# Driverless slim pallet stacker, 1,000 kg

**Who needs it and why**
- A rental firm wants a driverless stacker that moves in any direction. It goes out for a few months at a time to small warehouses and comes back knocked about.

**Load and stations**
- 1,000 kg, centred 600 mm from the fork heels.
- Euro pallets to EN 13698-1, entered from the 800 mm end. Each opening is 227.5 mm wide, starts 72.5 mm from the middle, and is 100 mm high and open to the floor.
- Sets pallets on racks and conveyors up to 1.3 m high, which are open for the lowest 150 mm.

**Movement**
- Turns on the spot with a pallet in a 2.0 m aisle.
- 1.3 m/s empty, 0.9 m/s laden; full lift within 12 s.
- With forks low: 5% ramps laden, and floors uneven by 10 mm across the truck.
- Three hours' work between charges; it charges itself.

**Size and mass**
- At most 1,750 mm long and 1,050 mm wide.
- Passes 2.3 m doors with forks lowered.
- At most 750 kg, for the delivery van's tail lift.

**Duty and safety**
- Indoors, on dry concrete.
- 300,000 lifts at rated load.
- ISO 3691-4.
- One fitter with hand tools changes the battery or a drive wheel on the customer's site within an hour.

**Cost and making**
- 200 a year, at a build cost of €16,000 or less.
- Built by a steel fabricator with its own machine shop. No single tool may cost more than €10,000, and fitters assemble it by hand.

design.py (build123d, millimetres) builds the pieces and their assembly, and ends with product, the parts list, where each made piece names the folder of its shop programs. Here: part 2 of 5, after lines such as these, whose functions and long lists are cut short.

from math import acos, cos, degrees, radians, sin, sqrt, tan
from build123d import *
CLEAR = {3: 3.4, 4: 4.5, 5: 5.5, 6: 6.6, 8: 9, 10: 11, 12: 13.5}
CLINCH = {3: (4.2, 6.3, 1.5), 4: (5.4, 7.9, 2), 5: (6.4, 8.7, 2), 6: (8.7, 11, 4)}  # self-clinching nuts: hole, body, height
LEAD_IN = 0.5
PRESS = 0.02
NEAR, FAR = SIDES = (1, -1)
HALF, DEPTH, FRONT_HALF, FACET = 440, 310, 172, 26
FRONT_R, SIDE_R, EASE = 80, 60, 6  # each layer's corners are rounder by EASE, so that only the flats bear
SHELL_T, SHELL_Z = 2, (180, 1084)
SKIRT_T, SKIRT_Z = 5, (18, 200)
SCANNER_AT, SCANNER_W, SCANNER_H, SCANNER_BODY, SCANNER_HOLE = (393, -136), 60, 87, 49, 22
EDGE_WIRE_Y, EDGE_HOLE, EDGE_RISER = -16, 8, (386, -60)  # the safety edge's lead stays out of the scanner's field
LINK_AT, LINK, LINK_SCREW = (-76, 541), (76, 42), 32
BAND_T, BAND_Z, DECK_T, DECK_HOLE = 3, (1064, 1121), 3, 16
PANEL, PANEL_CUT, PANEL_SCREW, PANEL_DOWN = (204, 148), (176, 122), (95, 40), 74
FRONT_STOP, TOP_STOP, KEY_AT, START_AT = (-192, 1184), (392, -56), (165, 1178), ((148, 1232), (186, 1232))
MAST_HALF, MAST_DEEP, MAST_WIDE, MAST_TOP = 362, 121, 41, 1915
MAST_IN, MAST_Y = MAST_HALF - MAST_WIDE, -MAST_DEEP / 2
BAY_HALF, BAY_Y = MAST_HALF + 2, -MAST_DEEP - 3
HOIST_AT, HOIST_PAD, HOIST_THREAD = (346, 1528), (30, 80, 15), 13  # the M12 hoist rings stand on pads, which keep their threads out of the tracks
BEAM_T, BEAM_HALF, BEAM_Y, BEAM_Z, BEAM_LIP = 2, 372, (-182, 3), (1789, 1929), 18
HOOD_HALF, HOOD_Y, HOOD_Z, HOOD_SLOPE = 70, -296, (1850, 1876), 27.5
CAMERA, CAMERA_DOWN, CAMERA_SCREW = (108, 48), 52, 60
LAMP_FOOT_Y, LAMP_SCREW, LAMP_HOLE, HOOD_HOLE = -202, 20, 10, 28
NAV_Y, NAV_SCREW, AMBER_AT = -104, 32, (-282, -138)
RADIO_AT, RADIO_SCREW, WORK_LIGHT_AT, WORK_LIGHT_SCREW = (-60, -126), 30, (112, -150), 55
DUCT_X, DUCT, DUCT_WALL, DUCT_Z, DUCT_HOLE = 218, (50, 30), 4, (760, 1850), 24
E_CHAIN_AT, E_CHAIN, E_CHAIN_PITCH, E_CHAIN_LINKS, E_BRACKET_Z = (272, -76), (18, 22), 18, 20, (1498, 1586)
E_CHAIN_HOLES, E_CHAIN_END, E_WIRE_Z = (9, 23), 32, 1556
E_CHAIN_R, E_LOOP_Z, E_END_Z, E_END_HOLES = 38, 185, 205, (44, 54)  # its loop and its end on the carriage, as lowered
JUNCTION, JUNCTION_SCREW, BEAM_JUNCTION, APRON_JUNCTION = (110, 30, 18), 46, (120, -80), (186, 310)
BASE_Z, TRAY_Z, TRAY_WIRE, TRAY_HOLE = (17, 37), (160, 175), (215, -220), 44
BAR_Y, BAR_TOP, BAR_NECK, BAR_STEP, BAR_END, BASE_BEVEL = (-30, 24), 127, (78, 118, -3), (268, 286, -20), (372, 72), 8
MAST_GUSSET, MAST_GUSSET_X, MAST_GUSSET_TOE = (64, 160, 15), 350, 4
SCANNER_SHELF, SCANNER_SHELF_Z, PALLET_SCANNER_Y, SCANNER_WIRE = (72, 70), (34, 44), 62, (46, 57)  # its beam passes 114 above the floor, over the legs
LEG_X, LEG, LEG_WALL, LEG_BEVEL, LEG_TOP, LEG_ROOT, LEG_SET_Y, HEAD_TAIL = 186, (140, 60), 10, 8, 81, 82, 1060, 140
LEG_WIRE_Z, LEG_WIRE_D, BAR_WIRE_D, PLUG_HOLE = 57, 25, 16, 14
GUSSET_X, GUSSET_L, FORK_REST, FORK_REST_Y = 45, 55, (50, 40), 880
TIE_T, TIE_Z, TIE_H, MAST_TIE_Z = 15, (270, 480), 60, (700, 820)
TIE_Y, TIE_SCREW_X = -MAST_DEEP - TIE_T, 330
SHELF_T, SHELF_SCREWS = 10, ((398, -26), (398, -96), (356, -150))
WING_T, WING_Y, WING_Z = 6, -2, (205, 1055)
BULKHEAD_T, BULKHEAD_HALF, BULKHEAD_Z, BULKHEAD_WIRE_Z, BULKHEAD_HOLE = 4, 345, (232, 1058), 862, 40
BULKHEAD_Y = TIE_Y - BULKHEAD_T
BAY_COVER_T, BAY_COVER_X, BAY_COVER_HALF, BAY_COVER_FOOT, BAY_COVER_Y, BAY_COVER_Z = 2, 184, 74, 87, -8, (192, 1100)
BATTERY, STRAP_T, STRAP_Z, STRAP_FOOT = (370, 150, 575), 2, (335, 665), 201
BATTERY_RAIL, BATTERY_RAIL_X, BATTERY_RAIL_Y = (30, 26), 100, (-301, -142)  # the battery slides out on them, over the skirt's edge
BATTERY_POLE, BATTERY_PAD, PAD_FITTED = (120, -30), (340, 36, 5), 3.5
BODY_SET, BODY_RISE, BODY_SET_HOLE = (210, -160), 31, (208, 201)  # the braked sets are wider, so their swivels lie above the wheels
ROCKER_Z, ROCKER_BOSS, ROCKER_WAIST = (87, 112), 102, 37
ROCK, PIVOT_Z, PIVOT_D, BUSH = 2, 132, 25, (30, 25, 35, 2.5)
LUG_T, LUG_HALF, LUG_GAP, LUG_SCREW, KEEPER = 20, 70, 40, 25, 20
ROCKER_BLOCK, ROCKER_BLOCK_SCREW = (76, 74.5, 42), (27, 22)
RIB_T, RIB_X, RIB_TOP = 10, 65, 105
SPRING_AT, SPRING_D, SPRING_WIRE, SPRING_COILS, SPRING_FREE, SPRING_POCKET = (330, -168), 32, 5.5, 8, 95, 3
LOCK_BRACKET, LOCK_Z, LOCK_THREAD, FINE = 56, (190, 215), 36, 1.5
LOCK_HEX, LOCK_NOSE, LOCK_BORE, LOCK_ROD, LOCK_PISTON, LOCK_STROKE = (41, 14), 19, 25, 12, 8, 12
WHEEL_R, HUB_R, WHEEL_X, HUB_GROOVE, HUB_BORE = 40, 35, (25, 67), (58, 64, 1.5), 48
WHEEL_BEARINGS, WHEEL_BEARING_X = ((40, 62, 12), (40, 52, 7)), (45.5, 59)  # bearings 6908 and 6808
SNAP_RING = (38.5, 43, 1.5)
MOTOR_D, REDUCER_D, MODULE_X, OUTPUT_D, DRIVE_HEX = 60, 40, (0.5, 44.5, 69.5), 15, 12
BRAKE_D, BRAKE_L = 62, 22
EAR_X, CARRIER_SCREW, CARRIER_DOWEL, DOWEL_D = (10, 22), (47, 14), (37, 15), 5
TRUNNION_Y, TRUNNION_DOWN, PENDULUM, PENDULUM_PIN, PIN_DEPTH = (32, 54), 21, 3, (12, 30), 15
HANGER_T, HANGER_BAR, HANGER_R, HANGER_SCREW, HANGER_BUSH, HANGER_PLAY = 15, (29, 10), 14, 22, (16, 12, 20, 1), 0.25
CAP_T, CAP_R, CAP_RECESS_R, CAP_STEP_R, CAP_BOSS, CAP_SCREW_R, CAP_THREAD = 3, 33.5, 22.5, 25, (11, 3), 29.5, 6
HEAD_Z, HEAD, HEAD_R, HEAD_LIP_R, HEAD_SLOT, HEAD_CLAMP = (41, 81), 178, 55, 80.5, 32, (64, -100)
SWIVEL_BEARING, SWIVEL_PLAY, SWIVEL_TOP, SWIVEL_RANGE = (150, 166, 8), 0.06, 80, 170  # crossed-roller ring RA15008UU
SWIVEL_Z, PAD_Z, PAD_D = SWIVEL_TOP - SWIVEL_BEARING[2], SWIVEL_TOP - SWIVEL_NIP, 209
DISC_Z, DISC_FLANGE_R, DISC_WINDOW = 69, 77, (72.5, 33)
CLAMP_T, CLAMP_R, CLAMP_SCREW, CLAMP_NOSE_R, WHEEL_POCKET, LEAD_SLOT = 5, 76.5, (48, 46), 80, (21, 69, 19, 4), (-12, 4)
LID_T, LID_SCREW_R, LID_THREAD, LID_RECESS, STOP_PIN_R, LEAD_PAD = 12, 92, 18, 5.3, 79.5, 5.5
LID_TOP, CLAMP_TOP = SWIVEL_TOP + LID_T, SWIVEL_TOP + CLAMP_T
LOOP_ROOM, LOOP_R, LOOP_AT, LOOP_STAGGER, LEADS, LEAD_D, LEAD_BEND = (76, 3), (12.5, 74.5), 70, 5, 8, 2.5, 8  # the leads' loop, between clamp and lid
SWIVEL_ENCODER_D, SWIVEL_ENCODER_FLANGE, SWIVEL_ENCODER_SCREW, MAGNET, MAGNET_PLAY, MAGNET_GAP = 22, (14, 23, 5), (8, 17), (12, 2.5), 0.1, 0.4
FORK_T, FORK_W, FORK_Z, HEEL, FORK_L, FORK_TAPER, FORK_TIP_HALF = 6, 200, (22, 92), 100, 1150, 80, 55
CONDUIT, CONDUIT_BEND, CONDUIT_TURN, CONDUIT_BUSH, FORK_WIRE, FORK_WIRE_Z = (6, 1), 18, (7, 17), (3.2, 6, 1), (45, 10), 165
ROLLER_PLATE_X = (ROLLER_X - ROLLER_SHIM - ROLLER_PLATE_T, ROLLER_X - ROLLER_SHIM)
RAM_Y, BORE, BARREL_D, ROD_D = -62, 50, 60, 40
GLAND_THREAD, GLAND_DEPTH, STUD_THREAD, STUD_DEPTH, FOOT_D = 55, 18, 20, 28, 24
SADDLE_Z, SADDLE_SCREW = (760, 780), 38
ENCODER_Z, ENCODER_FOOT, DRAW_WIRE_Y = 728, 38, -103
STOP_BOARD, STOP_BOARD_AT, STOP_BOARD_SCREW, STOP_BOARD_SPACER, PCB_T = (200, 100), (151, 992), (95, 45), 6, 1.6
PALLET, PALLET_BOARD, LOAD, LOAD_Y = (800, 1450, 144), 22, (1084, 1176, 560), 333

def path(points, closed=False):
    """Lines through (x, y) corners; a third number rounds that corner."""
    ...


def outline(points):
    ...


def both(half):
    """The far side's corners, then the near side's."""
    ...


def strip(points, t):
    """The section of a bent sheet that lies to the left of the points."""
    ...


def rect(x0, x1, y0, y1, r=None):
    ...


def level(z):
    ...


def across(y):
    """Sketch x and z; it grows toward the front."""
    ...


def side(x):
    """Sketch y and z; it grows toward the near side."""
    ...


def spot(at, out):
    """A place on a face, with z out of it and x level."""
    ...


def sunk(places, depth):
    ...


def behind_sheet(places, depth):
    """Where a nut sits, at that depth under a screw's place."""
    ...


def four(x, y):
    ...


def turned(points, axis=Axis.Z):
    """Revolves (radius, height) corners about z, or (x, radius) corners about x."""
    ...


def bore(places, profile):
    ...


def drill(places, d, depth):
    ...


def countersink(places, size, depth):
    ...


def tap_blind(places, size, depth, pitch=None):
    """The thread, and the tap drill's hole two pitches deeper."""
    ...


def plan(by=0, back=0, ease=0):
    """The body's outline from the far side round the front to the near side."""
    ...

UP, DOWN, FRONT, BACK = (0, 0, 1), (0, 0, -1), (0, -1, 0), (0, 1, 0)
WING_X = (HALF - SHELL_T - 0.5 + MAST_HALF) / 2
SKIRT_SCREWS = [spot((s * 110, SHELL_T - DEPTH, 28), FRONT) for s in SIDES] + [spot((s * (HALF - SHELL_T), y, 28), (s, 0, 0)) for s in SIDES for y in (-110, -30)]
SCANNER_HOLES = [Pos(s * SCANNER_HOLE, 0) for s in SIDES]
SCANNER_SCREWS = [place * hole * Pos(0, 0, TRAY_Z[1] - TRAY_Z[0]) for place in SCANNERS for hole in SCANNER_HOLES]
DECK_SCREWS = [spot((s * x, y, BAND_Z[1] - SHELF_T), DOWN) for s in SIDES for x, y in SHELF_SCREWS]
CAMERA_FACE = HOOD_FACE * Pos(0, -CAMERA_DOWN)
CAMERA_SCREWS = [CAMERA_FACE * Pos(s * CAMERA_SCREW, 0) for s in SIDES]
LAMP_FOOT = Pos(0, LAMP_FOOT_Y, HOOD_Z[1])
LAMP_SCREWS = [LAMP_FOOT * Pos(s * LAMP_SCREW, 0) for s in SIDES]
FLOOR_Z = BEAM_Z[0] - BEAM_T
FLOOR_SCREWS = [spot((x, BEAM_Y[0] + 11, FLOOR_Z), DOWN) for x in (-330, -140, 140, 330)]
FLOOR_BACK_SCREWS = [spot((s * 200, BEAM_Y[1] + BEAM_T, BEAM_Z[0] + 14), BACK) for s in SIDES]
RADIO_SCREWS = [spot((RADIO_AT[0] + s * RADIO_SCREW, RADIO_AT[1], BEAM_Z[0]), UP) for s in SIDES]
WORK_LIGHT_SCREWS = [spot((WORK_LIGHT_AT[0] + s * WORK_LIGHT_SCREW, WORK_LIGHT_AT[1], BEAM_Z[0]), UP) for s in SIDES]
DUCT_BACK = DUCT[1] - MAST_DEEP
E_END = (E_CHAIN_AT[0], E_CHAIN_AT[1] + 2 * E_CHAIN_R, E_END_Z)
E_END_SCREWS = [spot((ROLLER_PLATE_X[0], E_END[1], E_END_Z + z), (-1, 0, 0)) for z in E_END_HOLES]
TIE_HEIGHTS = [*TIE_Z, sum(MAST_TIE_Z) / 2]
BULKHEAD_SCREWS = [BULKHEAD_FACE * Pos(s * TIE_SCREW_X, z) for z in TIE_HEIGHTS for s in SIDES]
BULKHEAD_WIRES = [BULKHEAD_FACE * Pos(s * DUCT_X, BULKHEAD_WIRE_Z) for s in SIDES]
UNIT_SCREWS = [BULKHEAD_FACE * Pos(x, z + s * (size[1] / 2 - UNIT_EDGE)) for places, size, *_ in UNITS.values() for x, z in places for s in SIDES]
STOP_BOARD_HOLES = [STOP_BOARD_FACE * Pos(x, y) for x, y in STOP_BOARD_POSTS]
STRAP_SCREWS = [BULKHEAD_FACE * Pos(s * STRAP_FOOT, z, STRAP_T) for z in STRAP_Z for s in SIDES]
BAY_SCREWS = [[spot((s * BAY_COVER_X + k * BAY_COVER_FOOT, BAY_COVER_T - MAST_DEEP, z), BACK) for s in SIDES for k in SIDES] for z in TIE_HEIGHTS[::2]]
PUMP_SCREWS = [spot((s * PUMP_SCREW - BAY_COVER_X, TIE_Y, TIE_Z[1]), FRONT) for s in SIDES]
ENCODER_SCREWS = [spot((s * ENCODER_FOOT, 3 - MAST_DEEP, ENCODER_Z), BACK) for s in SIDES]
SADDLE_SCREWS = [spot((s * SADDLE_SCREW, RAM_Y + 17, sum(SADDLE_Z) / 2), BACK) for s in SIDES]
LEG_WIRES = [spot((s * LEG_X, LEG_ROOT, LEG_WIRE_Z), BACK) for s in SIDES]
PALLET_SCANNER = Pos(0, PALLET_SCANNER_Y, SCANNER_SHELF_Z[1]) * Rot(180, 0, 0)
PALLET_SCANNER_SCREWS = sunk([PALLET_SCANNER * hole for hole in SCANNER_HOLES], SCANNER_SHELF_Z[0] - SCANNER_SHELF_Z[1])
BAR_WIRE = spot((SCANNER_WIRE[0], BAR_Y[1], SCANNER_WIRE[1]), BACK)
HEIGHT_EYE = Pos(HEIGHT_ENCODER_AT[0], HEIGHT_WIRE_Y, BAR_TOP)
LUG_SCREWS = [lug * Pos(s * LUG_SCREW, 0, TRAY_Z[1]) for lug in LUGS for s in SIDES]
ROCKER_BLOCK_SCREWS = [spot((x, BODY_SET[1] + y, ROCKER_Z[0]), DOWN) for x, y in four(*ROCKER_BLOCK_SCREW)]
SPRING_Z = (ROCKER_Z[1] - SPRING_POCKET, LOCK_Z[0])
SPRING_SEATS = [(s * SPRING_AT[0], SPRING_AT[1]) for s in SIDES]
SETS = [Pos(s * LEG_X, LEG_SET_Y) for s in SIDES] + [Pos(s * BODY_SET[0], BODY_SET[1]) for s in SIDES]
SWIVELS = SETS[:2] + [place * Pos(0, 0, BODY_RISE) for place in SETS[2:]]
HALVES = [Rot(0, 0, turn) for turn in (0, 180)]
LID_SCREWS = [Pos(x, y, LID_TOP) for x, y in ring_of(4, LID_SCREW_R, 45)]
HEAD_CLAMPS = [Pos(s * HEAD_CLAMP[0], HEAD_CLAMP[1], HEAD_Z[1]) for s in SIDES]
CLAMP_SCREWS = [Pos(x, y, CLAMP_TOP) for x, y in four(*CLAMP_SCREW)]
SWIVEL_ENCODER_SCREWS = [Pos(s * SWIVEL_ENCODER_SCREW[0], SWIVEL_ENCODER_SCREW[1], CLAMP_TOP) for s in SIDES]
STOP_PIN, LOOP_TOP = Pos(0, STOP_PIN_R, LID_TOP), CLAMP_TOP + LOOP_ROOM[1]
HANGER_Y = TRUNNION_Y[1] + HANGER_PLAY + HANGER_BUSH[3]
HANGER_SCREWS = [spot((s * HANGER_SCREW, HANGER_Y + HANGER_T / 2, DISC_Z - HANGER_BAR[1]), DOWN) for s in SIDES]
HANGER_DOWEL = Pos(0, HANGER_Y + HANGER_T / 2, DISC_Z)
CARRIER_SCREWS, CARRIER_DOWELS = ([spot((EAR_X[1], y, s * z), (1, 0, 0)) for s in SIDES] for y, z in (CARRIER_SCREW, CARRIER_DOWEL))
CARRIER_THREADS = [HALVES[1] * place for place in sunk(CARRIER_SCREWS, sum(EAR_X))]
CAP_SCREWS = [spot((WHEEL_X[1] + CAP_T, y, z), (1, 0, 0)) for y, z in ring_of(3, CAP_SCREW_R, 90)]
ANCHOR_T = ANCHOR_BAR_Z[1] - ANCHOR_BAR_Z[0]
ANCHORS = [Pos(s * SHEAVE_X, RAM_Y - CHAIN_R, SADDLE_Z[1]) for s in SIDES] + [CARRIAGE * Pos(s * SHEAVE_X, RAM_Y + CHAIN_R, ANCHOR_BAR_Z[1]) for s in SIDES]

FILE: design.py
def make_beam_floor():
    """Closes the crossbeam from below, between the roller plates; it is bent up at the back."""
    half, back = ROLLER_PLATE_X[0] - 5, BEAM_Y[1] + BEAM_T
    with BuildPart() as floor:
        extrude(side(0) * strip([(BEAM_Y[0] + 4, FLOOR_Z), (back, FLOOR_Z, 2 * BEAM_T), (back, FLOOR_Z + 26)], BEAM_T), half, both=True)
        extrude(level(FLOOR_Z) * rect(-BEAM_HALF + 2, BEAM_HALF - 2, BEAM_Y[0] + 4, BAY_Y), BEAM_T)
        extrude(level(FLOOR_Z) * rect(DUCT_X - DUCT[0] / 2 - 1, DUCT_X + DUCT[0] / 2 + 1, -MAST_DEEP - 1, DUCT_BACK + 1, 3), BEAM_T, mode=Mode.SUBTRACT)
        drill(FLOOR_SCREWS + FLOOR_BACK_SCREWS + RADIO_SCREWS + WORK_LIGHT_SCREWS, CLEAR[4], BEAM_T)
        drill([spot((*at, BEAM_Z[0]), UP) for at in (RADIO_AT, WORK_LIGHT_AT)], 12, BEAM_T)
    return floor.part


def hood_section():
    return [(BEAM_Y[0], HOOD_Z[1]), (HOOD_Y, HOOD_Z[1], 2 * BEAM_T), (HOOD_Y, HOOD_Z[0])]


def on_chin(y):
    return y, HOOD_Z[0] - (y - HOOD_Y) * tan(radians(HOOD_SLOPE))


def make_camera_hood():
    with BuildPart() as hood:
        extrude(side(0) * strip(hood_section(), BEAM_T), HOOD_HALF - BEAM_T, both=True)
        drill(LAMP_SCREWS, CLINCH[4][0], BEAM_T)
        drill([LAMP_FOOT], LAMP_HOLE, BEAM_T)
    return hood.part


def make_hood_chin():
    """Carries the camera, which looks down at the floor ahead."""
    with BuildPart() as chin:
        ends = HOOD_Y + BEAM_T, BEAM_Y[0] - BEAM_T * sin(radians(HOOD_SLOPE))
        extrude(side(0) * strip([on_chin(y) for y in ends], BEAM_T), HOOD_HALF - BEAM_T, both=True)
        with BuildSketch(Plane(CAMERA_FACE)):
            RectangleRounded(CAMERA[0] + 1, CAMERA[1] + 1, 4)
        extrude(amount=-BEAM_T, mode=Mode.SUBTRACT)
        drill(CAMERA_SCREWS, CLINCH[3][0], BEAM_T)
    return chin.part


def make_hood_cheek():
    with BuildPart() as cheek:
        extrude(side(0) * outline([*hood_section(), on_chin(BEAM_Y[0])]), BEAM_T / 2, both=True)
    return cheek.part


# ---------------------------------------------------------------- bought fittings on the outside; z = 0 is the face that carries them

def make_scanner():
    """Hangs from z = 0; its window looks along -y."""
    with BuildPart() as scanner:
        with BuildSketch():
            RectangleRounded(SCANNER_W, SCANNER_W, 7)
        extrude(amount=-SCANNER_BODY)
        add(turned([(0, -SCANNER_BODY), (27, -SCANNER_BODY), (27, -SCANNER_BODY - 4), (24, -SCANNER_BODY - 5), (19, -SCANNER_H, 4), (0, -SCANNER_H)]))
        with BuildSketch(across(-SCANNER_W / 2)):
            with Locations((0, 8 - SCANNER_BODY)):
                RectangleRounded(24, 7, 2)
        extrude(amount=-0.6, mode=Mode.SUBTRACT)
        drill(SCANNER_HOLES, 4, 12)
        drill([Pos(0, 0)], 12, 8)
    return scanner.part


def make_optical_link():
    with BuildPart() as link:
        with BuildSketch():
            RectangleRounded(*LINK, 3)
        extrude(amount=2)
        with BuildSketch():
            RectangleRounded(2 * LINK_SCREW - 15, LINK[1] - 13, 3)
        extrude(amount=-22)
        drill([Pos(s * LINK_SCREW, 0, 2) for s in SIDES], CLEAR[3], 2)
    return link.part


def make_touch_panel():
    with BuildPart() as panel:
        with BuildSketch():
            RectangleRounded(*PANEL, 5)
        extrude(amount=9)
        chamfer(panel.edges().group_by(Axis.Z)[-1], 1.5)
        with BuildSketch():
            RectangleRounded(*PANEL_CUT, 2)
        extrude(amount=-26)
        with BuildSketch(level(9)):
            Rectangle(166, 106)
        extrude(amount=-1, mode=Mode.SUBTRACT)
        drill([spot((x, y, 0), DOWN) for x, y in four(*PANEL_SCREW)], 4, 7)
    return panel.part


def button(head):
    """A 22 mm panel operator with its contact block."""
    return turned([(0, -44), (10, -44), (10, -16), (11, -16), (11, 0), *head, (0, head[-1][1])])


def make_stop_button():
    return button([(16, 0), (16, 8), (11, 9), (11, 17), (19, 18), (19, 27, 5), (9, 31)])


def make_push_button():
    return button([(14, 0), (14, 6), (11, 7), (11, 9)])


def make_key_switch():
    with BuildPart() as switch:
        add(button([(14.5, 0), (14.5, 8), (10, 10), (10, 14)]))
        with BuildSketch(side(0)):
            with Locations((0, 25)):
                RectangleRounded(22, 24, 7)
        extrude(amount=1.2, both=True)
    return switch.part


def make_panel_nut():
    with BuildPart() as nut:
        with BuildSketch():
            RegularPolygon(13.5, 8, major_radius=False)
            Circle(11, mode=Mode.SUBTRACT)
        extrude(amount=6)
    return nut.part


def make_hoist_ring():
    """The swivel points along z and the link hangs along -y."""
    with BuildPart() as ring:
        add(turned([(0, 1 - HOIST_THREAD), (6, 1 - HOIST_THREAD), (6, 0), (19, 0), (19, 12), (15, 19), (15, 41, 6), (0, 41)]))
        link = Pos(0, 0, 29) * rect(-21, 21, -74, 8, 18).outer_wire()
        start = link.edges().filter_by(GeomType.LINE)[0]
        add(Solid.sweep(Face(Wire.make_circle(5.5, Plane(start @ 0.5, z_dir=start % 0.5))), link))
    return ring.part


def make_navigation_scanner():
    with BuildPart() as scanner:
        with BuildSketch():
            RectangleRounded(86, 86, 14)
        extrude(amount=62)
        add(turned([(0, 62), (40, 62), (40, 88), (34, 92), (0, 92)]))
        drill([spot((x, y, 0), DOWN) for x, y in four(NAV_SCREW, NAV_SCREW)], 5, 10)
        drill([spot((0, 0, 0), DOWN)], 14, 10)
    return scanner.part


def make_scanner_dome():
    return turned([(0, 92), (34, 92), (33, 122), (34, 122), (34, 130, 5), (0, 132)])


def make_amber_lamp():
    return turned([(0, -16), (6, -16), (6, 0), (13, 0), (13, 20), (12, 20), (12, 100, 8), (0, 100)])


def make_spot_lamp():
    """Twin lamp on its foot; it looks to the front, and a little down."""
    face = Plane((0, -90, 49), x_dir=(1, 0, 0), z_dir=(0, -cos(radians(10)), -sin(radians(10))))
    with BuildPart() as lamp:
        with BuildSketch(face):
            SlotOverall(128, 88)
        extrude(amount=-32)
        with BuildSketch(face.offset(-32)):
            SlotOverall(110, 72)
        extrude(amount=-30)
        with BuildSketch(face.offset(-62)):  # cooling fins
            with GridLocations(12, 1, 8, 1):
                Rectangle(6, 76)
        extrude(amount=18, mode=Mode.SUBTRACT)
        with BuildSketch(face):
            SlotOverall(118, 78)
        extrude(amount=-4, mode=Mode.SUBTRACT)
        with Locations(*[face.location * Pos(s * 27, 0, -4) for s in SIDES]):
            add(turned([(0, 0), (25, 0), (25, 2), (16, 9, 20), (0, 10)]))
        extrude(rect(-30, 30, -78, 12, 5), 3)
        extrude(rect(-14, 14, -76, -56), 20)
        drill([Pos(s * LAMP_SCREW, 0, 3) for s in SIDES], CLEAR[4], 3)
        drill([Pos(0, 0, 3)], LAMP_HOLE + 5, 3)
    return lamp.part


def make_depth_camera():
    with BuildPart() as camera:
        with BuildSketch():
            RectangleRounded(2 * CAMERA_SCREW + 10, CAMERA[1] + 8, 5)
        extrude(amount=2)
        with BuildSketch():
            RectangleRounded(*CAMERA, 4)
        extrude(amount=-24)
        with BuildSketch(level(2)):
            RectangleRounded(CAMERA[0] - 6, CAMERA[1] - 6, 4)
        extrude(amount=-5, mode=Mode.SUBTRACT)
        with Locations((28, 0, -3), (-28, 0, -3)):
            add(turned([(0, 0), (13, 0), (13, 4), (10, 4), (9, 2), (0, 3)]))
        drill([Pos(s * CAMERA_SCREW, 0, 2) for s in SIDES], CLEAR[3], 2)
    return camera.part


def hanging_unit(size, height, screw, depth=7.5):
    with BuildPart() as unit:
        with BuildSketch():
            RectangleRounded(*size, 4)
        extrude(amount=-height)
        chamfer(unit.edges().group_by(Axis.Z)[0], 1.5)
        drill([Pos(s * screw, 0) for s in SIDES], 4, depth)
    return unit.part


def make_radio():
    return hanging_unit((84, 88), 12, RADIO_SCREW)


def make_work_light():
    return hanging_unit((144, 24), 9, WORK_LIGHT_SCREW)


def make_junction_box():
    return hanging_unit(JUNCTION[:2], JUNCTION[2], JUNCTION_SCREW, 10)


def make_energy_chain():
    """The run that always hangs straight, with its end link; z = 0 is the bracket's lower edge."""
    w, h = E_CHAIN
    with BuildPart() as chain:
        with BuildSketch():
            Rectangle(w, h + 2)
        extrude(amount=E_CHAIN_END)
        with BuildSketch():
            Rectangle(w - 3, h - 4)
        extrude(amount=-E_CHAIN_PITCH * E_CHAIN_LINKS)
        with Locations(*[(0, 0, -E_CHAIN_PITCH * (k + 0.6)) for k in range(E_CHAIN_LINKS)]):
            Box(w, h, E_CHAIN_PITCH - 5)
        with BuildSketch(level(E_CHAIN_END)):
            with Locations((0, 1)):
                Rectangle(w - 8, h - 10)
        extrude(amount=-60 - E_CHAIN_PITCH * E_CHAIN_LINKS, mode=Mode.SUBTRACT)
        drill([spot((0, -h / 2 - 1, z), FRONT) for z in E_CHAIN_HOLES], 4, 7)
    return chain.part


def make_energy_chain_end():
    """The moving end link, with the flange that holds it on a roller plate."""
    (w, h), plate = E_CHAIN, ROLLER_PLATE_X[0] - E_END[0]
    with BuildPart() as end:
        with BuildSketch():
            Rectangle(w, h)
            Rectangle(w - 8, h - 10, mode=Mode.SUBTRACT)
        extrude(amount=E_CHAIN_END)
        extrude(rect(w / 2, plate, -h / 2, h / 2), E_END_HOLES[1] + 8)
        drill([Pos(*E_END).inverse() * screw for screw in sunk(E_END_SCREWS, w / 2 - plate)], CLEAR[4], plate - w / 2)
    return end.part


def make_pallet():
    """Open-bottomed, on three runners; z = 0 is the underside of its deck."""
    w, length, h = PALLET
    with BuildPart() as pallet:
        extrude(rect(-w / 2, w / 2, 0, length), PALLET_BOARD)
        for x0, x1 in ((-w / 2, 90 - w / 2), (-70, 70), (w / 2 - 90, w / 2)):
            extrude(level(PALLET_BOARD - h) * rect(x0, x1, 0, length), PALLET_BOARD)
            for y in (0, length / 2 - 60, length - 120):
                extrude(rect(x0, x1, y, y + 120), 2 * PALLET_BOARD - h)
    return pallet.part


def make_load():
    with BuildPart() as load:
        extrude(rect(-LOAD[0] / 2, LOAD[0] / 2, 0, LOAD[1]), LOAD[2])
        extrude(level(4) * rect(4 - LOAD[0] / 2, LOAD[0] / 2 - 4, 4, LOAD[1] - 4), LOAD[2] - 8, mode=Mode.SUBTRACT)
    return load.part


# ---------------------------------------------------------------- chassis and mast frame

def inside_skirt(*back):
    return outline(both([*plan(SHELL_T + SKIRT_T, 0, 2 * EASE)[3:5], *back]))


def bar_front():
    """From the middle to the near upright: it keeps clear of the chain anchors and the roller plate, and ends in a groove for the weld."""
    (neck, wide, neck_y), (x0, x1, y) = BAR_NECK, BAR_STEP
    return [(neck, neck_y), (wide, BAR_Y[0]), (x0, BAR_Y[0]), (x1, y), (MAST_IN + y, y), (MAST_IN, 0)]


def base_seam():
    """The base plate's back edge, which is bevelled below and welded to the cross bar from both sides."""
    return both([*bar_front(), (HALF, 0)])


def make_base_plate():
    with BuildPart() as base:
        with BuildSketch(level(BASE_Z[0])):
            add(inside_skirt((HALF - SHELL_T - SKIRT_T, 0), *bar_front()[::-1]))
            with Locations(*SETS[2:]):  # an axle with its wheels drops out through each
                SlotOverall(*BODY_SET_HOLE, mode=Mode.SUBTRACT)
            with Locations((0, RAM_Y)):
                Circle(FOOT_D / 2 + 0.25, mode=Mode.SUBTRACT)
        extrude(amount=BASE_Z[1] - BASE_Z[0])
        seam = Pos(0, 0, BASE_Z[0]) * path(base_seam())
        chamfer([edge for edge in base.edges() if seam.distance_to(edge @ 0.5) < 0.01], BASE_BEVEL)
        tap_blind(sunk(SKIRT_SCREWS, SKIRT_T), 6, 14)
    return base.part


def make_cross_bar():
    """Carries the legs' moment into the uprights in one piece. Each leg is welded to a stub, away from where the bar twists."""
    (end, back), knee, y, c = BAR_END, BAR_STEP[1], BAR_Y[1], LEG_BEVEL
    inner, outer = LEG_X - LEG[0] / 2, LEG_X + LEG[0] / 2
    stub = [(outer, y, 6), (outer, LEG_ROOT - c), (outer - c, LEG_ROOT), (inner + c, LEG_ROOT), (inner, LEG_ROOT - c), (inner, y, 6)]
    with BuildPart() as bar:
        extrude(level(BASE_Z[0]) * outline(both([*bar_front(), (end, 0), (end, back, 8), (MAST_IN, back, 20), (knee, 2 * y, 10), (knee, y, 6), *stub])), BAR_TOP - BASE_Z[0])
        drill(LEG_WIRES, LEG_WIRE_D, LEG_ROOT - BAR_Y[0])
        drill([BAR_WIRE], BAR_WIRE_D, y - BAR_NECK[2])
        tap_blind([HEIGHT_EYE], 5, 10)
    return bar.part


def make_mast_gusset():
    """Stands on the cross bar, behind an upright's web; its toes run out thin, and are ground smooth after welding."""
    (deep, high, t), toe, z = MAST_GUSSET, MAST_GUSSET_TOE, BAR_TOP
    with BuildPart() as gusset:
        extrude(side(0) * outline([(0, z), (deep, z), (deep, z + toe), (deep * 0.4, z + high / 4, 120), (toe, z + high), (0, z + high)]), t / 2, both=True)
    return gusset.part


def make_scanner_shelf():
    (w, deep), t = SCANNER_SHELF, SCANNER_SHELF_Z[1] - SCANNER_SHELF_Z[0]
    with BuildPart() as shelf:
        extrude(level(SCANNER_SHELF_Z[0]) * outline(both([(w / 2, BAR_Y[1]), (w / 2, BAR_Y[1] + deep, 8)])), t)
        drill(PALLET_SCANNER_SCREWS, CLEAR[4], t)
        drill(sunk([PALLET_SCANNER], -t), PLUG_HOLE, t)
    return shelf.part


def make_leg():
    with BuildPart() as leg:
        with BuildSketch(across(LEG_SET_Y - HEAD_TAIL)):
            with Locations((0, LEG_TOP - LEG[1] / 2)):
                RectangleRounded(*LEG, 2 * LEG_WALL)
                RectangleRounded(LEG[0] - 2 * LEG_WALL, LEG[1] - 2 * LEG_WALL, LEG_WALL, mode=Mode.SUBTRACT)
        extrude(amount=LEG_SET_Y - HEAD_TAIL - LEG_ROOT)
        for z, s in ((LEG_TOP, -1), (LEG_TOP - LEG[1], 1)):  # both flanges are bevelled, and welded through at the root
            extrude(side(0) * outline([(LEG_ROOT, z), (LEG_ROOT + LEG_BEVEL, z), (LEG_ROOT, z + s * LEG_BEVEL)]), LEG[0], both=True, mode=Mode.SUBTRACT)
    return leg.part


def make_leg_gusset():
    """Carries a leg's lower flange on under its head."""
    y, foot = LEG_SET_Y - HEAD_TAIL, LEG_TOP - LEG[1] + 2
    with BuildPart() as gusset:
        extrude(side(0) * outline([(y, foot), (y + 10, foot), (y + GUSSET_L, HEAD_Z[0] - 6), (y + GUSSET_L, HEAD_Z[0]), (y, HEAD_Z[0])]), LEG_WALL / 2, both=True)
    return gusset.part


def make_fork_rest():
    """The lowered fork lies on it, clear of the leg and the cables."""
    with BuildPart() as rest:
        with BuildSketch(level(LEG_TOP)):
            RectangleRounded(*FORK_REST, 5)
        extrude(amount=FORK_Z[1] - FORK_T - LEG_TOP)
    return rest.part


def swivel_seat(place, t):
    """The crossed-roller ring goes in from a faced pad, onto a lip; the lid's screws hold it down."""
    r, pad, deep = (SWIVEL_BEARING[1] + SWIVEL_PLAY) / 2, HEAD_Z[1] - PAD_Z, HEAD_Z[1] - SWIVEL_Z
    bore([place * Pos(0, 0, HEAD_Z[1])], [(PAD_D / 2, 0), (PAD_D / 2, -pad), (r + LEAD_IN, -pad), (r, -pad - LEAD_IN), (r, -deep), (HEAD_LIP_R, -deep), (HEAD_LIP_R, -t)])
    bore(sunk([place * p for p in LID_SCREWS], LID_TOP - HEAD_Z[1]), [(3, 0), (3, -LID_THREAD), (2.5, -LID_THREAD), (2.5, -t)])


def make_leg_head():
    """The wheel set's leads run down the slot in its tail, into the leg."""
    half, slot, t = HEAD / 2, HEAD_SLOT / 2, HEAD_Z[1] - HEAD_Z[0]
    with BuildPart() as head:
        extrude(level(HEAD_Z[0]) * outline(both([(slot, -half - 8, 12), (slot, -HEAD_TAIL), (LEG[0] / 2, -HEAD_TAIL), (half, -30, 40), (half, half, HEAD_R)])), t)
        swivel_seat(Pos(), t)
        drill(HEAD_CLAMPS, CLEAR[6], t)  # these hold the welded frame on the mill
    return head.part


def make_pivot_lug():
    with BuildPart() as lug:
        extrude(across(0) * outline(both([(LUG_HALF, BASE_Z[1]), (LUG_HALF, RIB_TOP + 10, 20), (LUG_SCREW + 18, TRAY_Z[0])])), LUG_T / 2, both=True)
        drill([spot((0, -LUG_T / 2, PIVOT_Z), FRONT)], PIVOT_D, LUG_T)
        drill([spot((0, -LUG_T / 2, PIVOT_Z - KEEPER), FRONT)], 6, LUG_T)
        tap_blind([Pos(s * LUG_SCREW, 0, TRAY_Z[0]) for s in SIDES], 8, 18)
    return lug.part


def make_keel_rib():
    y = BODY_SET[1] + LUG_GAP + LUG_T
    with BuildPart() as rib:
        extrude(side(0) * rect(y, BAR_NECK[2], BASE_Z[1], RIB_TOP), RIB_T / 2, both=True)
    return rib.part


def tie(k, height):
    extrude(across(-MAST_DEEP) * rect(-MAST_HALF + 12, MAST_HALF - 12, TIE_HEIGHTS[k] - height / 2, TIE_HEIGHTS[k] + height / 2, 4), TIE_T)
    drill(sunk(BULKHEAD_SCREWS[2 * k:2 * k + 2], BULKHEAD_T), 6, TIE_T)


def make_low_tie():
    with BuildPart() as low:
        tie(0, TIE_H)
        drill(sunk(BAY_SCREWS[0], BAY_COVER_T), 6, TIE_T)
    return low.part


def make_pump_tie():
    with BuildPart() as pump:
        tie(1, TIE_H)
        countersink(PUMP_SCREWS, 10, TIE_T)
    return pump.part


def make_mast_tie():
    with BuildPart() as mast:
        tie(2, MAST_TIE_Z[1] - MAST_TIE_Z[0])
        drill(sunk(BAY_SCREWS[1], BAY_COVER_T), 6, TIE_T)
        drill(sunk(ENCODER_SCREWS, 3), 5, TIE_T)
    return mast.part


def make_saddle():
    """Steadies the cylinder and anchors both chains."""
    with BuildPart() as saddle:
        with BuildSketch(level(SADDLE_Z[0])):
            add(outline(both([(82, -MAST_DEEP), (82, RAM_Y - 20, 10), (56, RAM_Y)])))
            with Locations((0, RAM_Y)):
                Circle(BARREL_D / 2 + 0.05, mode=Mode.SUBTRACT)
        extrude(amount=SADDLE_Z[1] - SADDLE_Z[0])
        drill(ANCHORS[:2], CLEAR[12], ANCHOR_T)
        drill([Pos(0, DRAW_WIRE_Y, SADDLE_Z[1])], 8, ANCHOR_T)
        tap_blind(sunk(SADDLE_SCREWS, 17), 6, 16)
    return saddle.part


def make_saddle_cap():
    with BuildPart() as cap:
        with BuildSketch(level(SADDLE_Z[0])):
            add(outline(both([(45, RAM_Y + 1), (45, RAM_Y + 17), (32, RAM_Y + 17), (32, RAM_Y + 40, 20)])))
            with Locations((0, RAM_Y)):
                Circle(BARREL_D / 2 + 0.05, mode=Mode.SUBTRACT)
        extrude(amount=SADDLE_Z[1] - SADDLE_Z[0])
        drill(SADDLE_SCREWS, CLEAR[6], 16)
    return cap.part


def make_deck_shelf():
    """Ties the uprights together under the deck."""
    with BuildPart() as shelf:
        with BuildSketch(level(BAND_Z[1] - SHELF_T)):
            add(outline(both([(HALF - 15, -MAST_DEEP - 42, 18), (HALF - 15, -10, 5), (MAST_HALF, -10), (MAST_HALF, -MAST_DEEP)])))
            with Locations(*[(s * TOP_STOP[0], TOP_STOP[1]) for s in SIDES]):
                Circle(DECK_HOLE / 2 + 3, mode=Mode.SUBTRACT)
        extrude(amount=SHELF_T)
        drill(DECK_SCREWS, CLEAR[5], SHELF_T)
    return shelf.part


def make_side_wing():
    """Closes the body's back beside an upright."""
    with BuildPart() as wing:
        with BuildSketch(across(WING_Y)):
            RectangleRounded(2 * (WING_X - MAST_HALF), WING_Z[1] - WING_Z[0], 2)
        extrude(amount=WING_T)
    return wing.part

def make_tray():
    x, tongue = HALF - SHELL_T - SKIRT_T, LUG_SCREW + 20
    with BuildPart() as tray:
        with BuildSketch(level(TRAY_Z[0])):
            add(inside_skirt((x, -4), (BAY_HALF + 1, -4, 4), (BAY_HALF + 1, BAY_Y, 4), (tongue, BAY_Y, 8), (tongue, BODY_SET[1] + LUG_GAP + LUG_T + 3, 8)))
            with Locations(*[(s * TRAY_WIRE[0], TRAY_WIRE[1]) for s in SIDES]):
                Circle(TRAY_HOLE / 2, mode=Mode.SUBTRACT)
            with Locations(*SPRING_SEATS):
                Circle(SPRING_D / 2 + 4, mode=Mode.SUBTRACT)
            with Locations(*[(s * SCANNER_AT[0], SCANNER_AT[1]) for s in SIDES]):
                Circle(9, mode=Mode.SUBTRACT)
            with Locations(EDGE_RISER):
                Circle(7.5, mode=Mode.SUBTRACT)
        t = TRAY_Z[1] - TRAY_Z[0]
        extrude(amount=t)
        drill(SCANNER_SCREWS, CLEAR[4], t)
        countersink(LUG_SCREWS, 8, t)
    return tray.part


def make_battery_rail():
    (w, h), (y0, y1) = BATTERY_RAIL, BATTERY_RAIL_Y
    with BuildPart() as rail:
        extrude(level(TRAY_Z[1]) * rect(-w / 2, w / 2, y0, y1), h)
    return rail.part


def make_bulkhead():
    with BuildPart() as bulkhead:
        extrude(across(TIE_Y) * rect(-BULKHEAD_HALF, BULKHEAD_HALF, *BULKHEAD_Z, 6), BULKHEAD_T)
        drill(BULKHEAD_SCREWS, CLEAR[6], BULKHEAD_T)
        drill(BULKHEAD_WIRES, BULKHEAD_HOLE, BULKHEAD_T)
        drill(UNIT_SCREWS, 4, BULKHEAD_T)
        drill(sunk(STRAP_SCREWS, STRAP_T), CLINCH[6][0], BULKHEAD_T)
        drill(sunk(STOP_BOARD_HOLES, STOP_BOARD_SPACER), CLINCH[3][0], BULKHEAD_T)
        drill(sunk(PUMP_SCREWS, -BULKHEAD_T), 25, BULKHEAD_T)  # the power pack's screws come out through these
    return bulkhead.part


def make_bay_cover():
    """Covers the power pack on one side of the cylinder and the wiring on the other."""
    foot = BAY_COVER_T - MAST_DEEP
    near = [(BAY_COVER_HALF, BAY_COVER_Y, 2 * BAY_COVER_T), (BAY_COVER_HALF, foot, BAY_COVER_T), (BAY_COVER_FOOT + 11, foot)]
    with BuildPart() as cover:
        extrude(level(BAY_COVER_Z[0]) * strip(both(near)[::-1], BAY_COVER_T), BAY_COVER_Z[1] - BAY_COVER_Z[0])
        with BuildSketch(across(BAY_COVER_Y)):  # vents
            with Locations((0, 610)), GridLocations(56, 14, 2, 10):
                SlotOverall(44, 6)
        extrude(amount=BAY_COVER_T, mode=Mode.SUBTRACT)
        drill([Pos(-BAY_COVER_X, 0) * p for row in BAY_SCREWS for p in row[:2]], CLEAR[6], BAY_COVER_T)
    return cover.part


def make_battery_strap():
    x, foot = BATTERY[0] / 2 + STRAP_T + 0.5, BULKHEAD_Y - STRAP_T
    near = [(x, foot - BATTERY[1] - PAD_FITTED, 2 * STRAP_T), (x, foot, STRAP_T), (STRAP_FOOT + 11, foot)]
    with BuildPart() as strap:
        extrude(strip(both(near), STRAP_T), 20, both=True)
        drill([Pos(0, 0, -STRAP_Z[0]) * p for p in STRAP_SCREWS[:2]], CLEAR[6], STRAP_T)
    return strap.part


def make_battery_pad():
    """Drawn as cut; the strap squeezes it against the battery."""
    with BuildPart() as pad:
        with BuildSketch(across(BULKHEAD_Y - BATTERY[1] - PAD_FITTED)):
            Rectangle(*BATTERY_PAD[:2])
        extrude(amount=-BATTERY_PAD[2])
    return pad.part


# ---------------------------------------------------------------- rocker

def make_rocker():
    t = ROCKER_Z[1] - ROCKER_Z[0]
    with BuildPart() as rocker:
        with BuildSketch(level(ROCKER_Z[0])) as shape:
            with Locations(*SETS[2:]):
                Circle(ROCKER_BOSS)
            with Locations((0, BODY_SET[1])):
                Rectangle(2 * BODY_SET[0], 2 * ROCKER_WAIST)
            with Locations(*[(s * (SPRING_AT[0] - 40), SPRING_AT[1]) for s in SIDES]):
                SlotCenterToCenter(80, SPRING_D + 14)
            fillet([v for v in shape.vertices() if abs(v.X) < BODY_SET[0] and abs(abs(v.Y - BODY_SET[1]) - ROCKER_WAIST) < 0.01], 30)
        extrude(amount=t)
        for place in SWIVELS[2:]:
            swivel_seat(place, t)
        drill([Pos(*at, ROCKER_Z[1]) for at in SPRING_SEATS], SPRING_D + 1, SPRING_POCKET)
        countersink(ROCKER_BLOCK_SCREWS, 8, t)
    return rocker.part


def make_rocker_block():
    w, length, h = ROCKER_BLOCK
    with BuildPart() as block:
        extrude(across(0) * outline(both([(w / 2, ROCKER_Z[1]), (w / 2, ROCKER_Z[1] + h, 12)])), length / 2, both=True)
        r = BUSH[0] / 2
        bore([spot((0, -length / 2, PIVOT_Z), FRONT)], [(r + LEAD_IN, 0), (r, -LEAD_IN), (r, LEAD_IN - length), (r + LEAD_IN, -length)])
        tap_blind([spot((x, y, ROCKER_Z[1]), DOWN) for x, y in four(*ROCKER_BLOCK_SCREW)], 8, 18)
    return block.part


def make_rocker_pin():
    r, length, head = PIVOT_D / 2 - 0.015, 2 * (LUG_GAP + LUG_T), KEEPER + 7
    with BuildPart() as pin:
        add(turned([(0, -length), (r - 1, -length), (r, 1 - length), (r, 0), (head, 0), (head, 4.5), (head - 0.5, 5), (0, 5)]))
        drill([Pos(0, -KEEPER, 5)], CLEAR[6], 5)
    return pin.part


def make_lock_bracket():
    """Stands out from an upright's front face, and takes a spring's and a lock cylinder's thrust."""
    half, t = LOCK_BRACKET / 2, LOCK_Z[1] - LOCK_Z[0]
    with BuildPart() as bracket:
        with BuildSketch(level(LOCK_Z[0])):
            Circle(half)
            add(rect(-half, half, 0, -MAST_DEEP - SPRING_AT[1]))
        extrude(amount=t)
        drill([Pos(0, 0, LOCK_Z[1])], LOCK_THREAD, t)
    return bracket.part


def make_lock_cylinder():
    """Its threaded body preloads the spring; its nose guides the spring and stops the rocker."""
    (z0, z1), r, nose, rod = LOCK_Z, LOCK_THREAD / 2, LOCK_NOSE / 2, LOCK_ROD / 2 + 0.05
    tip = SPRING_Z[0] + (SPRING_AT[0] + nose - 1) * tan(radians(ROCK))
    with BuildPart() as cylinder:
        add(turned([(0, tip), (nose - 1, tip), (nose, tip + 1), (nose, z0), (r - 1, z0), (r, z0 + 1), (r, z1), (0, z1)]))
        with BuildSketch(level(z1)):
            RegularPolygon(LOCK_HEX[0] / 2, 6, major_radius=False)
        extrude(amount=LOCK_HEX[1])
        drill([spot((0, 0, tip), DOWN)], 2 * rod, z1 - tip)
        drill([spot((0, 0, z0 + 3), DOWN)], LOCK_BORE, LOCK_PISTON + 2 * LOCK_STROKE)
    return cylinder.part


def make_lock_plunger():
    z, r, piston = LOCK_Z[0] + 3 + LOCK_STROKE, LOCK_ROD / 2, LOCK_BORE / 2 - 0.05
    return turned([(0, SPRING_Z[0]), (r, SPRING_Z[0], 3), (r, z), (piston, z), (piston, z + LOCK_PISTON), (0, z + LOCK_PISTON)])


def make_spring():
    return turned([(SPRING_D / 2 - SPRING_WIRE, 0), (SPRING_D / 2, 0), (SPRING_D / 2, SPRING_Z[1] - SPRING_Z[0]), (SPRING_D / 2 - SPRING_WIRE, SPRING_Z[1] - SPRING_Z[0])])


def make_bush(d, size):
    """With a bore of d; size is its outside, its length, its flange and the flange's thickness."""
    outside, length, flange, t = size
    r, seat = d / 2, outside / 2 + PRESS
    return turned([(r, t), (flange / 2, t), (flange / 2, 0), (seat, 0), (seat, t - length), (r, t - length)])


# ---------------------------------------------------------------- wheel set

def swivel_window():
    """Both wheels stand in it, and the leads drop through it."""
    r, half = DISC_WINDOW
    with BuildSketch(mode=Mode.PRIVATE) as window:
        Circle(r)
        Rectangle(2 * r + 2, 2 * half, mode=Mode.INTERSECT)
    return window.sketch


def make_swivel_disc():
    r, top = SWIVEL_BEARING[0] / 2, PAD_Z
    with BuildPart() as disc:
        add(turned([(0, DISC_Z), (DISC_FLANGE_R, DISC_Z), (DISC_FLANGE_R, SWIVEL_Z), (r, SWIVEL_Z), (r, top - LEAD_IN), (r - LEAD_IN, top), (0, top)]))
        extrude(level(DISC_Z) * swivel_window(), top - DISC_Z, mode=Mode.SUBTRACT)
        drill(sunk(CLAMP_SCREWS, CLAMP_T), 4, SWIVEL_TOP - DISC_Z)
        drill(sunk([half * p for half in HALVES for p in HANGER_SCREWS], HANGER_BAR[1]), 6, top - DISC_Z)
        drill(behind_sheet([half * HANGER_DOWEL for half in HALVES], 0), DOWEL_D - PRESS, top - DISC_Z)
    return disc.part


def swivel_clamp_blank():
    """Its nose meets the lid's pin at both ends of the swivel's range."""
    half = STOP_PIN_R * sin(radians(SWIVEL_RANGE)) - DOWEL_D / 2
    with BuildPart() as blank:
        with BuildSketch(level(SWIVEL_TOP)):
            Circle(CLAMP_NOSE_R)
            add(rect(-half, half, -HEAD, 0), mode=Mode.INTERSECT)
            Circle(CLAMP_R)
            Circle(SWIVEL_ENCODER_D / 2 + 0.15, mode=Mode.SUBTRACT)
            add(rect(*LEAD_SLOT, -DISC_WINDOW[1], -4, 3), mode=Mode.SUBTRACT)
        extrude(amount=CLAMP_T)
    return blank.part


def make_swivel_clamp():
    """Clamps the bearing's inner ring, and is the floor of the leads' loop; the tyres swing up into its pockets."""
    (x0, x1, half, deep), blank = WHEEL_POCKET, swivel_clamp_blank()
    with BuildPart() as clamp:
        add(blank)
        for s in SIDES:
            extrude(level(SWIVEL_TOP) * rect(s * x0, s * x1, -half, half, 6), deep, mode=Mode.SUBTRACT)
        countersink(CLAMP_SCREWS, 4, CLAMP_T)
        countersink(SWIVEL_ENCODER_SCREWS, 3, CLAMP_T)
    return clamp.part


def swivel_lid_blank():
    with BuildPart() as blank:
        with BuildSketch(level(LID_TOP)):
            RectangleRounded(HEAD, HEAD, HEAD_R)
        extrude(amount=-LID_T)
    return blank.part


def make_swivel_lid():
    """Holds the bearing down, and roofs the leads' loop; they come in by the notch in its tail."""
    blank, deep, under = swivel_lid_blank(), LOOP_TOP - SWIVEL_TOP, spot((0, 0, SWIVEL_TOP), DOWN)
    with BuildPart() as lid:
        add(blank)
        drill([under], 2 * HEAD_LIP_R, LID_RECESS)
        drill([under], 2 * LOOP_ROOM[0], deep)
        extrude(level(SWIVEL_TOP) * rect(-HEAD_SLOT / 2, HEAD_SLOT / 2, -HEAD, 0), deep, mode=Mode.SUBTRACT)
        drill([under], MAGNET[0] + MAGNET_PLAY, deep + MAGNET[1])
        drill([STOP_PIN], DOWEL_D - PRESS, LID_T)
        countersink(LID_SCREWS, 6, LID_T)
    return lid.part


def make_lead_pad():
    """Shuts the lid's notch, and presses the leads against its roof."""
    half = HEAD_SLOT / 2 - 0.1
    with BuildPart() as pad:
        extrude(level(PAD_Z) * rect(-half, half, -HEAD / 2, LEAD_PAD - HEAD / 2), LEAD_PAD + 0.5)
    return pad.part


def make_swivel_encoder():
    """Turns with the clamp, under the lid's magnet; the leads wind on its head."""
    (half, reach, t), r = SWIVEL_ENCODER_FLANGE, SWIVEL_ENCODER_D / 2
    with BuildPart() as encoder:
        extrude(level(SWIVEL_TOP) * rect(-half, half, -r, reach, 4), -t)
        add(turned([(0, SWIVEL_TOP), (r - 0.05, SWIVEL_TOP), (r - 0.05, LOOP_TOP - MAGNET_GAP, LEAD_IN), (0, LOOP_TOP - MAGNET_GAP)]))
        drill(sunk(SWIVEL_ENCODER_SCREWS, CLAMP_T), 3, t)
    return encoder.part


def make_encoder_magnet():
    r, top = MAGNET[0] / 2, LOOP_TOP + MAGNET[1]
    return turned([(0, LOOP_TOP), (r, LOOP_TOP), (r, top - LEAD_IN), (r - LEAD_IN, top), (0, top)])


def hanger(rise):
    """Hangs from the swivel's disc, and bears one end of the pendulum axle."""
    (half, bar), top, r = HANGER_BAR, DISC_Z + rise, HANGER_R
    with BuildPart() as hung:
        with BuildSketch(across(HANGER_Y)):
            add(outline(both([(r, WHEEL_R), (r, top - bar, 2), (half, top - bar, 1), (half, top)])))
            with Locations((0, WHEEL_R)):
                Circle(r)
        extrude(amount=-HANGER_T)
        drill([spot((0, HANGER_Y, WHEEL_R), FRONT)], HANGER_BUSH[0], HANGER_T)
        drill([Pos(0, 0, rise) * p for p in HANGER_SCREWS], CLEAR[6], bar)
        drill([Pos(0, 0, rise) * HANGER_DOWEL], DOWEL_D + 0.04, 10)
    return hung.part


def make_hanger():
    return hanger(0)


def make_long_hanger():
    return hanger(BODY_RISE)


def stop_height(x, rise=0):
    """Over the axle, for an edge at x that meets the disc at the end of the pendulum's swing."""
    a = radians(PENDULUM)
    return (DISC_Z + rise - WHEEL_R - x * sin(a)) / cos(a)


def trunnion(half, top):
    """Is clamped between the ears of both modules, and holds a pin of the pendulum axle."""
    with BuildPart() as block:
        extrude(level(-TRUNNION_DOWN) * rect(-half, half, *TRUNNION_Y), TRUNNION_DOWN + top)
        drill(sunk(CARRIER_SCREWS, EAR_X[1] - half), CLEAR[6], 2 * half)
        drill(sunk(CARRIER_DOWELS, EAR_X[1] - half), DOWEL_D - PRESS, 2 * half)
        drill([spot((0, TRUNNION_Y[1], 0), BACK)], PENDULUM_PIN[0] - PRESS, TRUNNION_Y[1] - TRUNNION_Y[0])
    return block.part


def make_trunnion():
    return trunnion(EAR_X[0], TRUNNION_DOWN)


def make_wide_trunnion():
    """Leaves room for the brakes; its top is the pendulum's stop."""
    half = EAR_X[0] + BRAKE_L
    return trunnion(half, stop_height(half, BODY_RISE))


def hub_rim():
    """Knurled, with a groove that keys the tyre."""
    (x0, x1), (a, b, deep) = WHEEL_X, HUB_GROOVE
    return [(x0, HUB_R), (a, HUB_R), (a, HUB_R - deep), (b, HUB_R - deep), (b, HUB_R), (x1, HUB_R)]


def make_wheel_hub():
    """Reaches back over the motor, and runs on the reducer's case."""
    (x0, x1), (seat, outer), c = WHEEL_X, WHEEL_BEARING_X, LEAD_IN
    (big, small), inner, web = ((size[1] - PRESS) / 2 for size in WHEEL_BEARINGS), seat + WHEEL_BEARINGS[0][2], HUB_BORE / 2
    with BuildPart() as hub:
        add(turned([
            (x0, big + c), *hub_rim(), (x1, small + c), (x1 - c, small), (outer, small), (outer, web), (inner, web), (inner, big), (seat, big), (seat - 2 * c, big + c)], Axis.X))
        tap_blind(sunk(CAP_SCREWS, CAP_T), 3, CAP_THREAD)
    return hub.part


def make_tyre():
    x0, x1 = WHEEL_X
    with BuildPart() as tyre:
        add(turned([*hub_rim(), (x1, WHEEL_R - 1), (x1 - 1, WHEEL_R), (x0 + 1, WHEEL_R), (x0, WHEEL_R - 1)], Axis.X))
    return tyre.part


def make_drive_cap():
    """Dished over the reducer's end and its snap ring; its pilot holds the small bearing in the hub."""
    x, r, pilot, (boss, length) = WHEEL_X[1], WHEEL_BEARINGS[1][1] / 2 - 0.04, WHEEL_BEARING_X[1] + WHEEL_BEARINGS[1][2], CAP_BOSS
    floor, face = x + CAP_T, x + 2 * CAP_T
    with BuildPart() as cap:
        add(turned([
            (floor, 0), (floor, CAP_RECESS_R), (pilot, CAP_RECESS_R), (pilot, r - 0.3), (pilot + 0.3, r), (x, r), (x, CAP_R), (floor, CAP_R),
            (floor, CAP_STEP_R), (face, CAP_STEP_R), (face, boss), (face + length, boss), (face + length, 0)], Axis.X))
        with BuildSketch(side(floor)):
            RegularPolygon(DRIVE_HEX / 2, 6, major_radius=False)
        extrude(amount=CAP_T + length, mode=Mode.SUBTRACT)
        countersink(CAP_SCREWS, 3, CAP_T)
    return cap.part


def make_module_case(brake=False):
    """Its ears are screwed to the trunnions, and in a leg set their tops are the pendulum's stops; its reducer's case is the wheel's axle."""
    (x0, x1, x2), r, seat, (groove, _, t), hole = MODULE_X, REDUCER_D / 2, WHEEL_BEARING_X[0], SNAP_RING, OUTPUT_D / 2 + 0.05
    ring = WHEEL_BEARING_X[1] + WHEEL_BEARINGS[1][2]
    with BuildPart() as case:
        add(turned([
            (x0, 0), (x0, MOTOR_D / 2), (x1, MOTOR_D / 2), (x1, r + 3), (seat, r + 3), (seat, r), (ring, r), (ring, groove / 2), (ring + t + 0.1, groove / 2), (ring + t + 0.1, r),
            (x2 - LEAD_IN, r), (x2, r - LEAD_IN), (x2, hole), (x2 - 8, hole), (x2 - 8, 0)], Axis.X))
        extrude(side(EAR_X[0]) * rect(-TRUNNION_Y[1], TRUNNION_Y[1], -TRUNNION_DOWN, stop_height(EAR_X[1]), 1.5), EAR_X[1] - EAR_X[0])
        if brake:
            add(turned([(x0 - BRAKE_L, 0), (x0 - BRAKE_L, BRAKE_D / 2), (x0, BRAKE_D / 2), (x0, 0)], Axis.X))
        drill(CARRIER_SCREWS, CLEAR[6], EAR_X[1] - EAR_X[0])
        drill(CARRIER_THREADS, 6, EAR_X[1] - EAR_X[0])
        drill(CARRIER_DOWELS + [HALVES[1] * p for p in sunk(CARRIER_DOWELS, sum(EAR_X))], DOWEL_D + 0.04, EAR_X[1] - EAR_X[0])
    return case.part


def make_snap_ring():
    inner, outer, t = SNAP_RING
    with BuildPart() as ring:
        with BuildSketch(side(WHEEL_BEARING_X[1] + WHEEL_BEARINGS[1][2])):
            Circle(outer / 2)
            Circle(inner / 2, mode=Mode.SUBTRACT)
            add(rect(-2, 2, 0, outer), mode=Mode.SUBTRACT)
        extrude(amount=t)
    return ring.part


def make_module_output():
    """Its hexagon slides into the drive cap, which stands just clear of its shoulder."""
    shoulder = WHEEL_X[1] + CAP_T - 0.2
    with BuildPart() as output:
        add(turned([(MODULE_X[2] - 7.9, 0), (MODULE_X[2] - 7.9, OUTPUT_D / 2), (shoulder, OUTPUT_D / 2), (shoulder, 0)], Axis.X))
        with BuildSketch(side(shoulder)):
            RegularPolygon(DRIVE_HEX / 2 - 0.02, 6, major_radius=False)
        extrude(amount=CAP_T + CAP_BOSS[1])
    return output.part


def inner_ring(size, wall):
    r, w = size[0] / 2, size[2]
    return turned([(r, 0.4), (r + 0.4, 0), (r + wall, 0), (r + wall, w), (r + 0.4, w), (r, w - 0.4)])


def outer_ring(size, wall, face):
    """With the rolling elements and the seals, which stand back from its faces."""
    r, big, w = size[0] / 2 + wall + 0.05, size[1] / 2, size[2]
    return turned([(r, 0.4), (big - face, 0.4), (big - face, 0), (big - 0.4, 0), (big, 0.4), (big, w - 0.4), (big - 0.4, w), (big - face, w), (big - face, w - 0.4), (r, w - 0.4)])


# ---------------------------------------------------------------- carriage

def fork_wire_slot(middle, end):
    """The tip sensor's cable comes down in it, to the underside of a fork's top."""
    x, w = FORK_WIRE
    return rect(middle + x - w / 2, middle + x + w / 2, 0, end, 3)
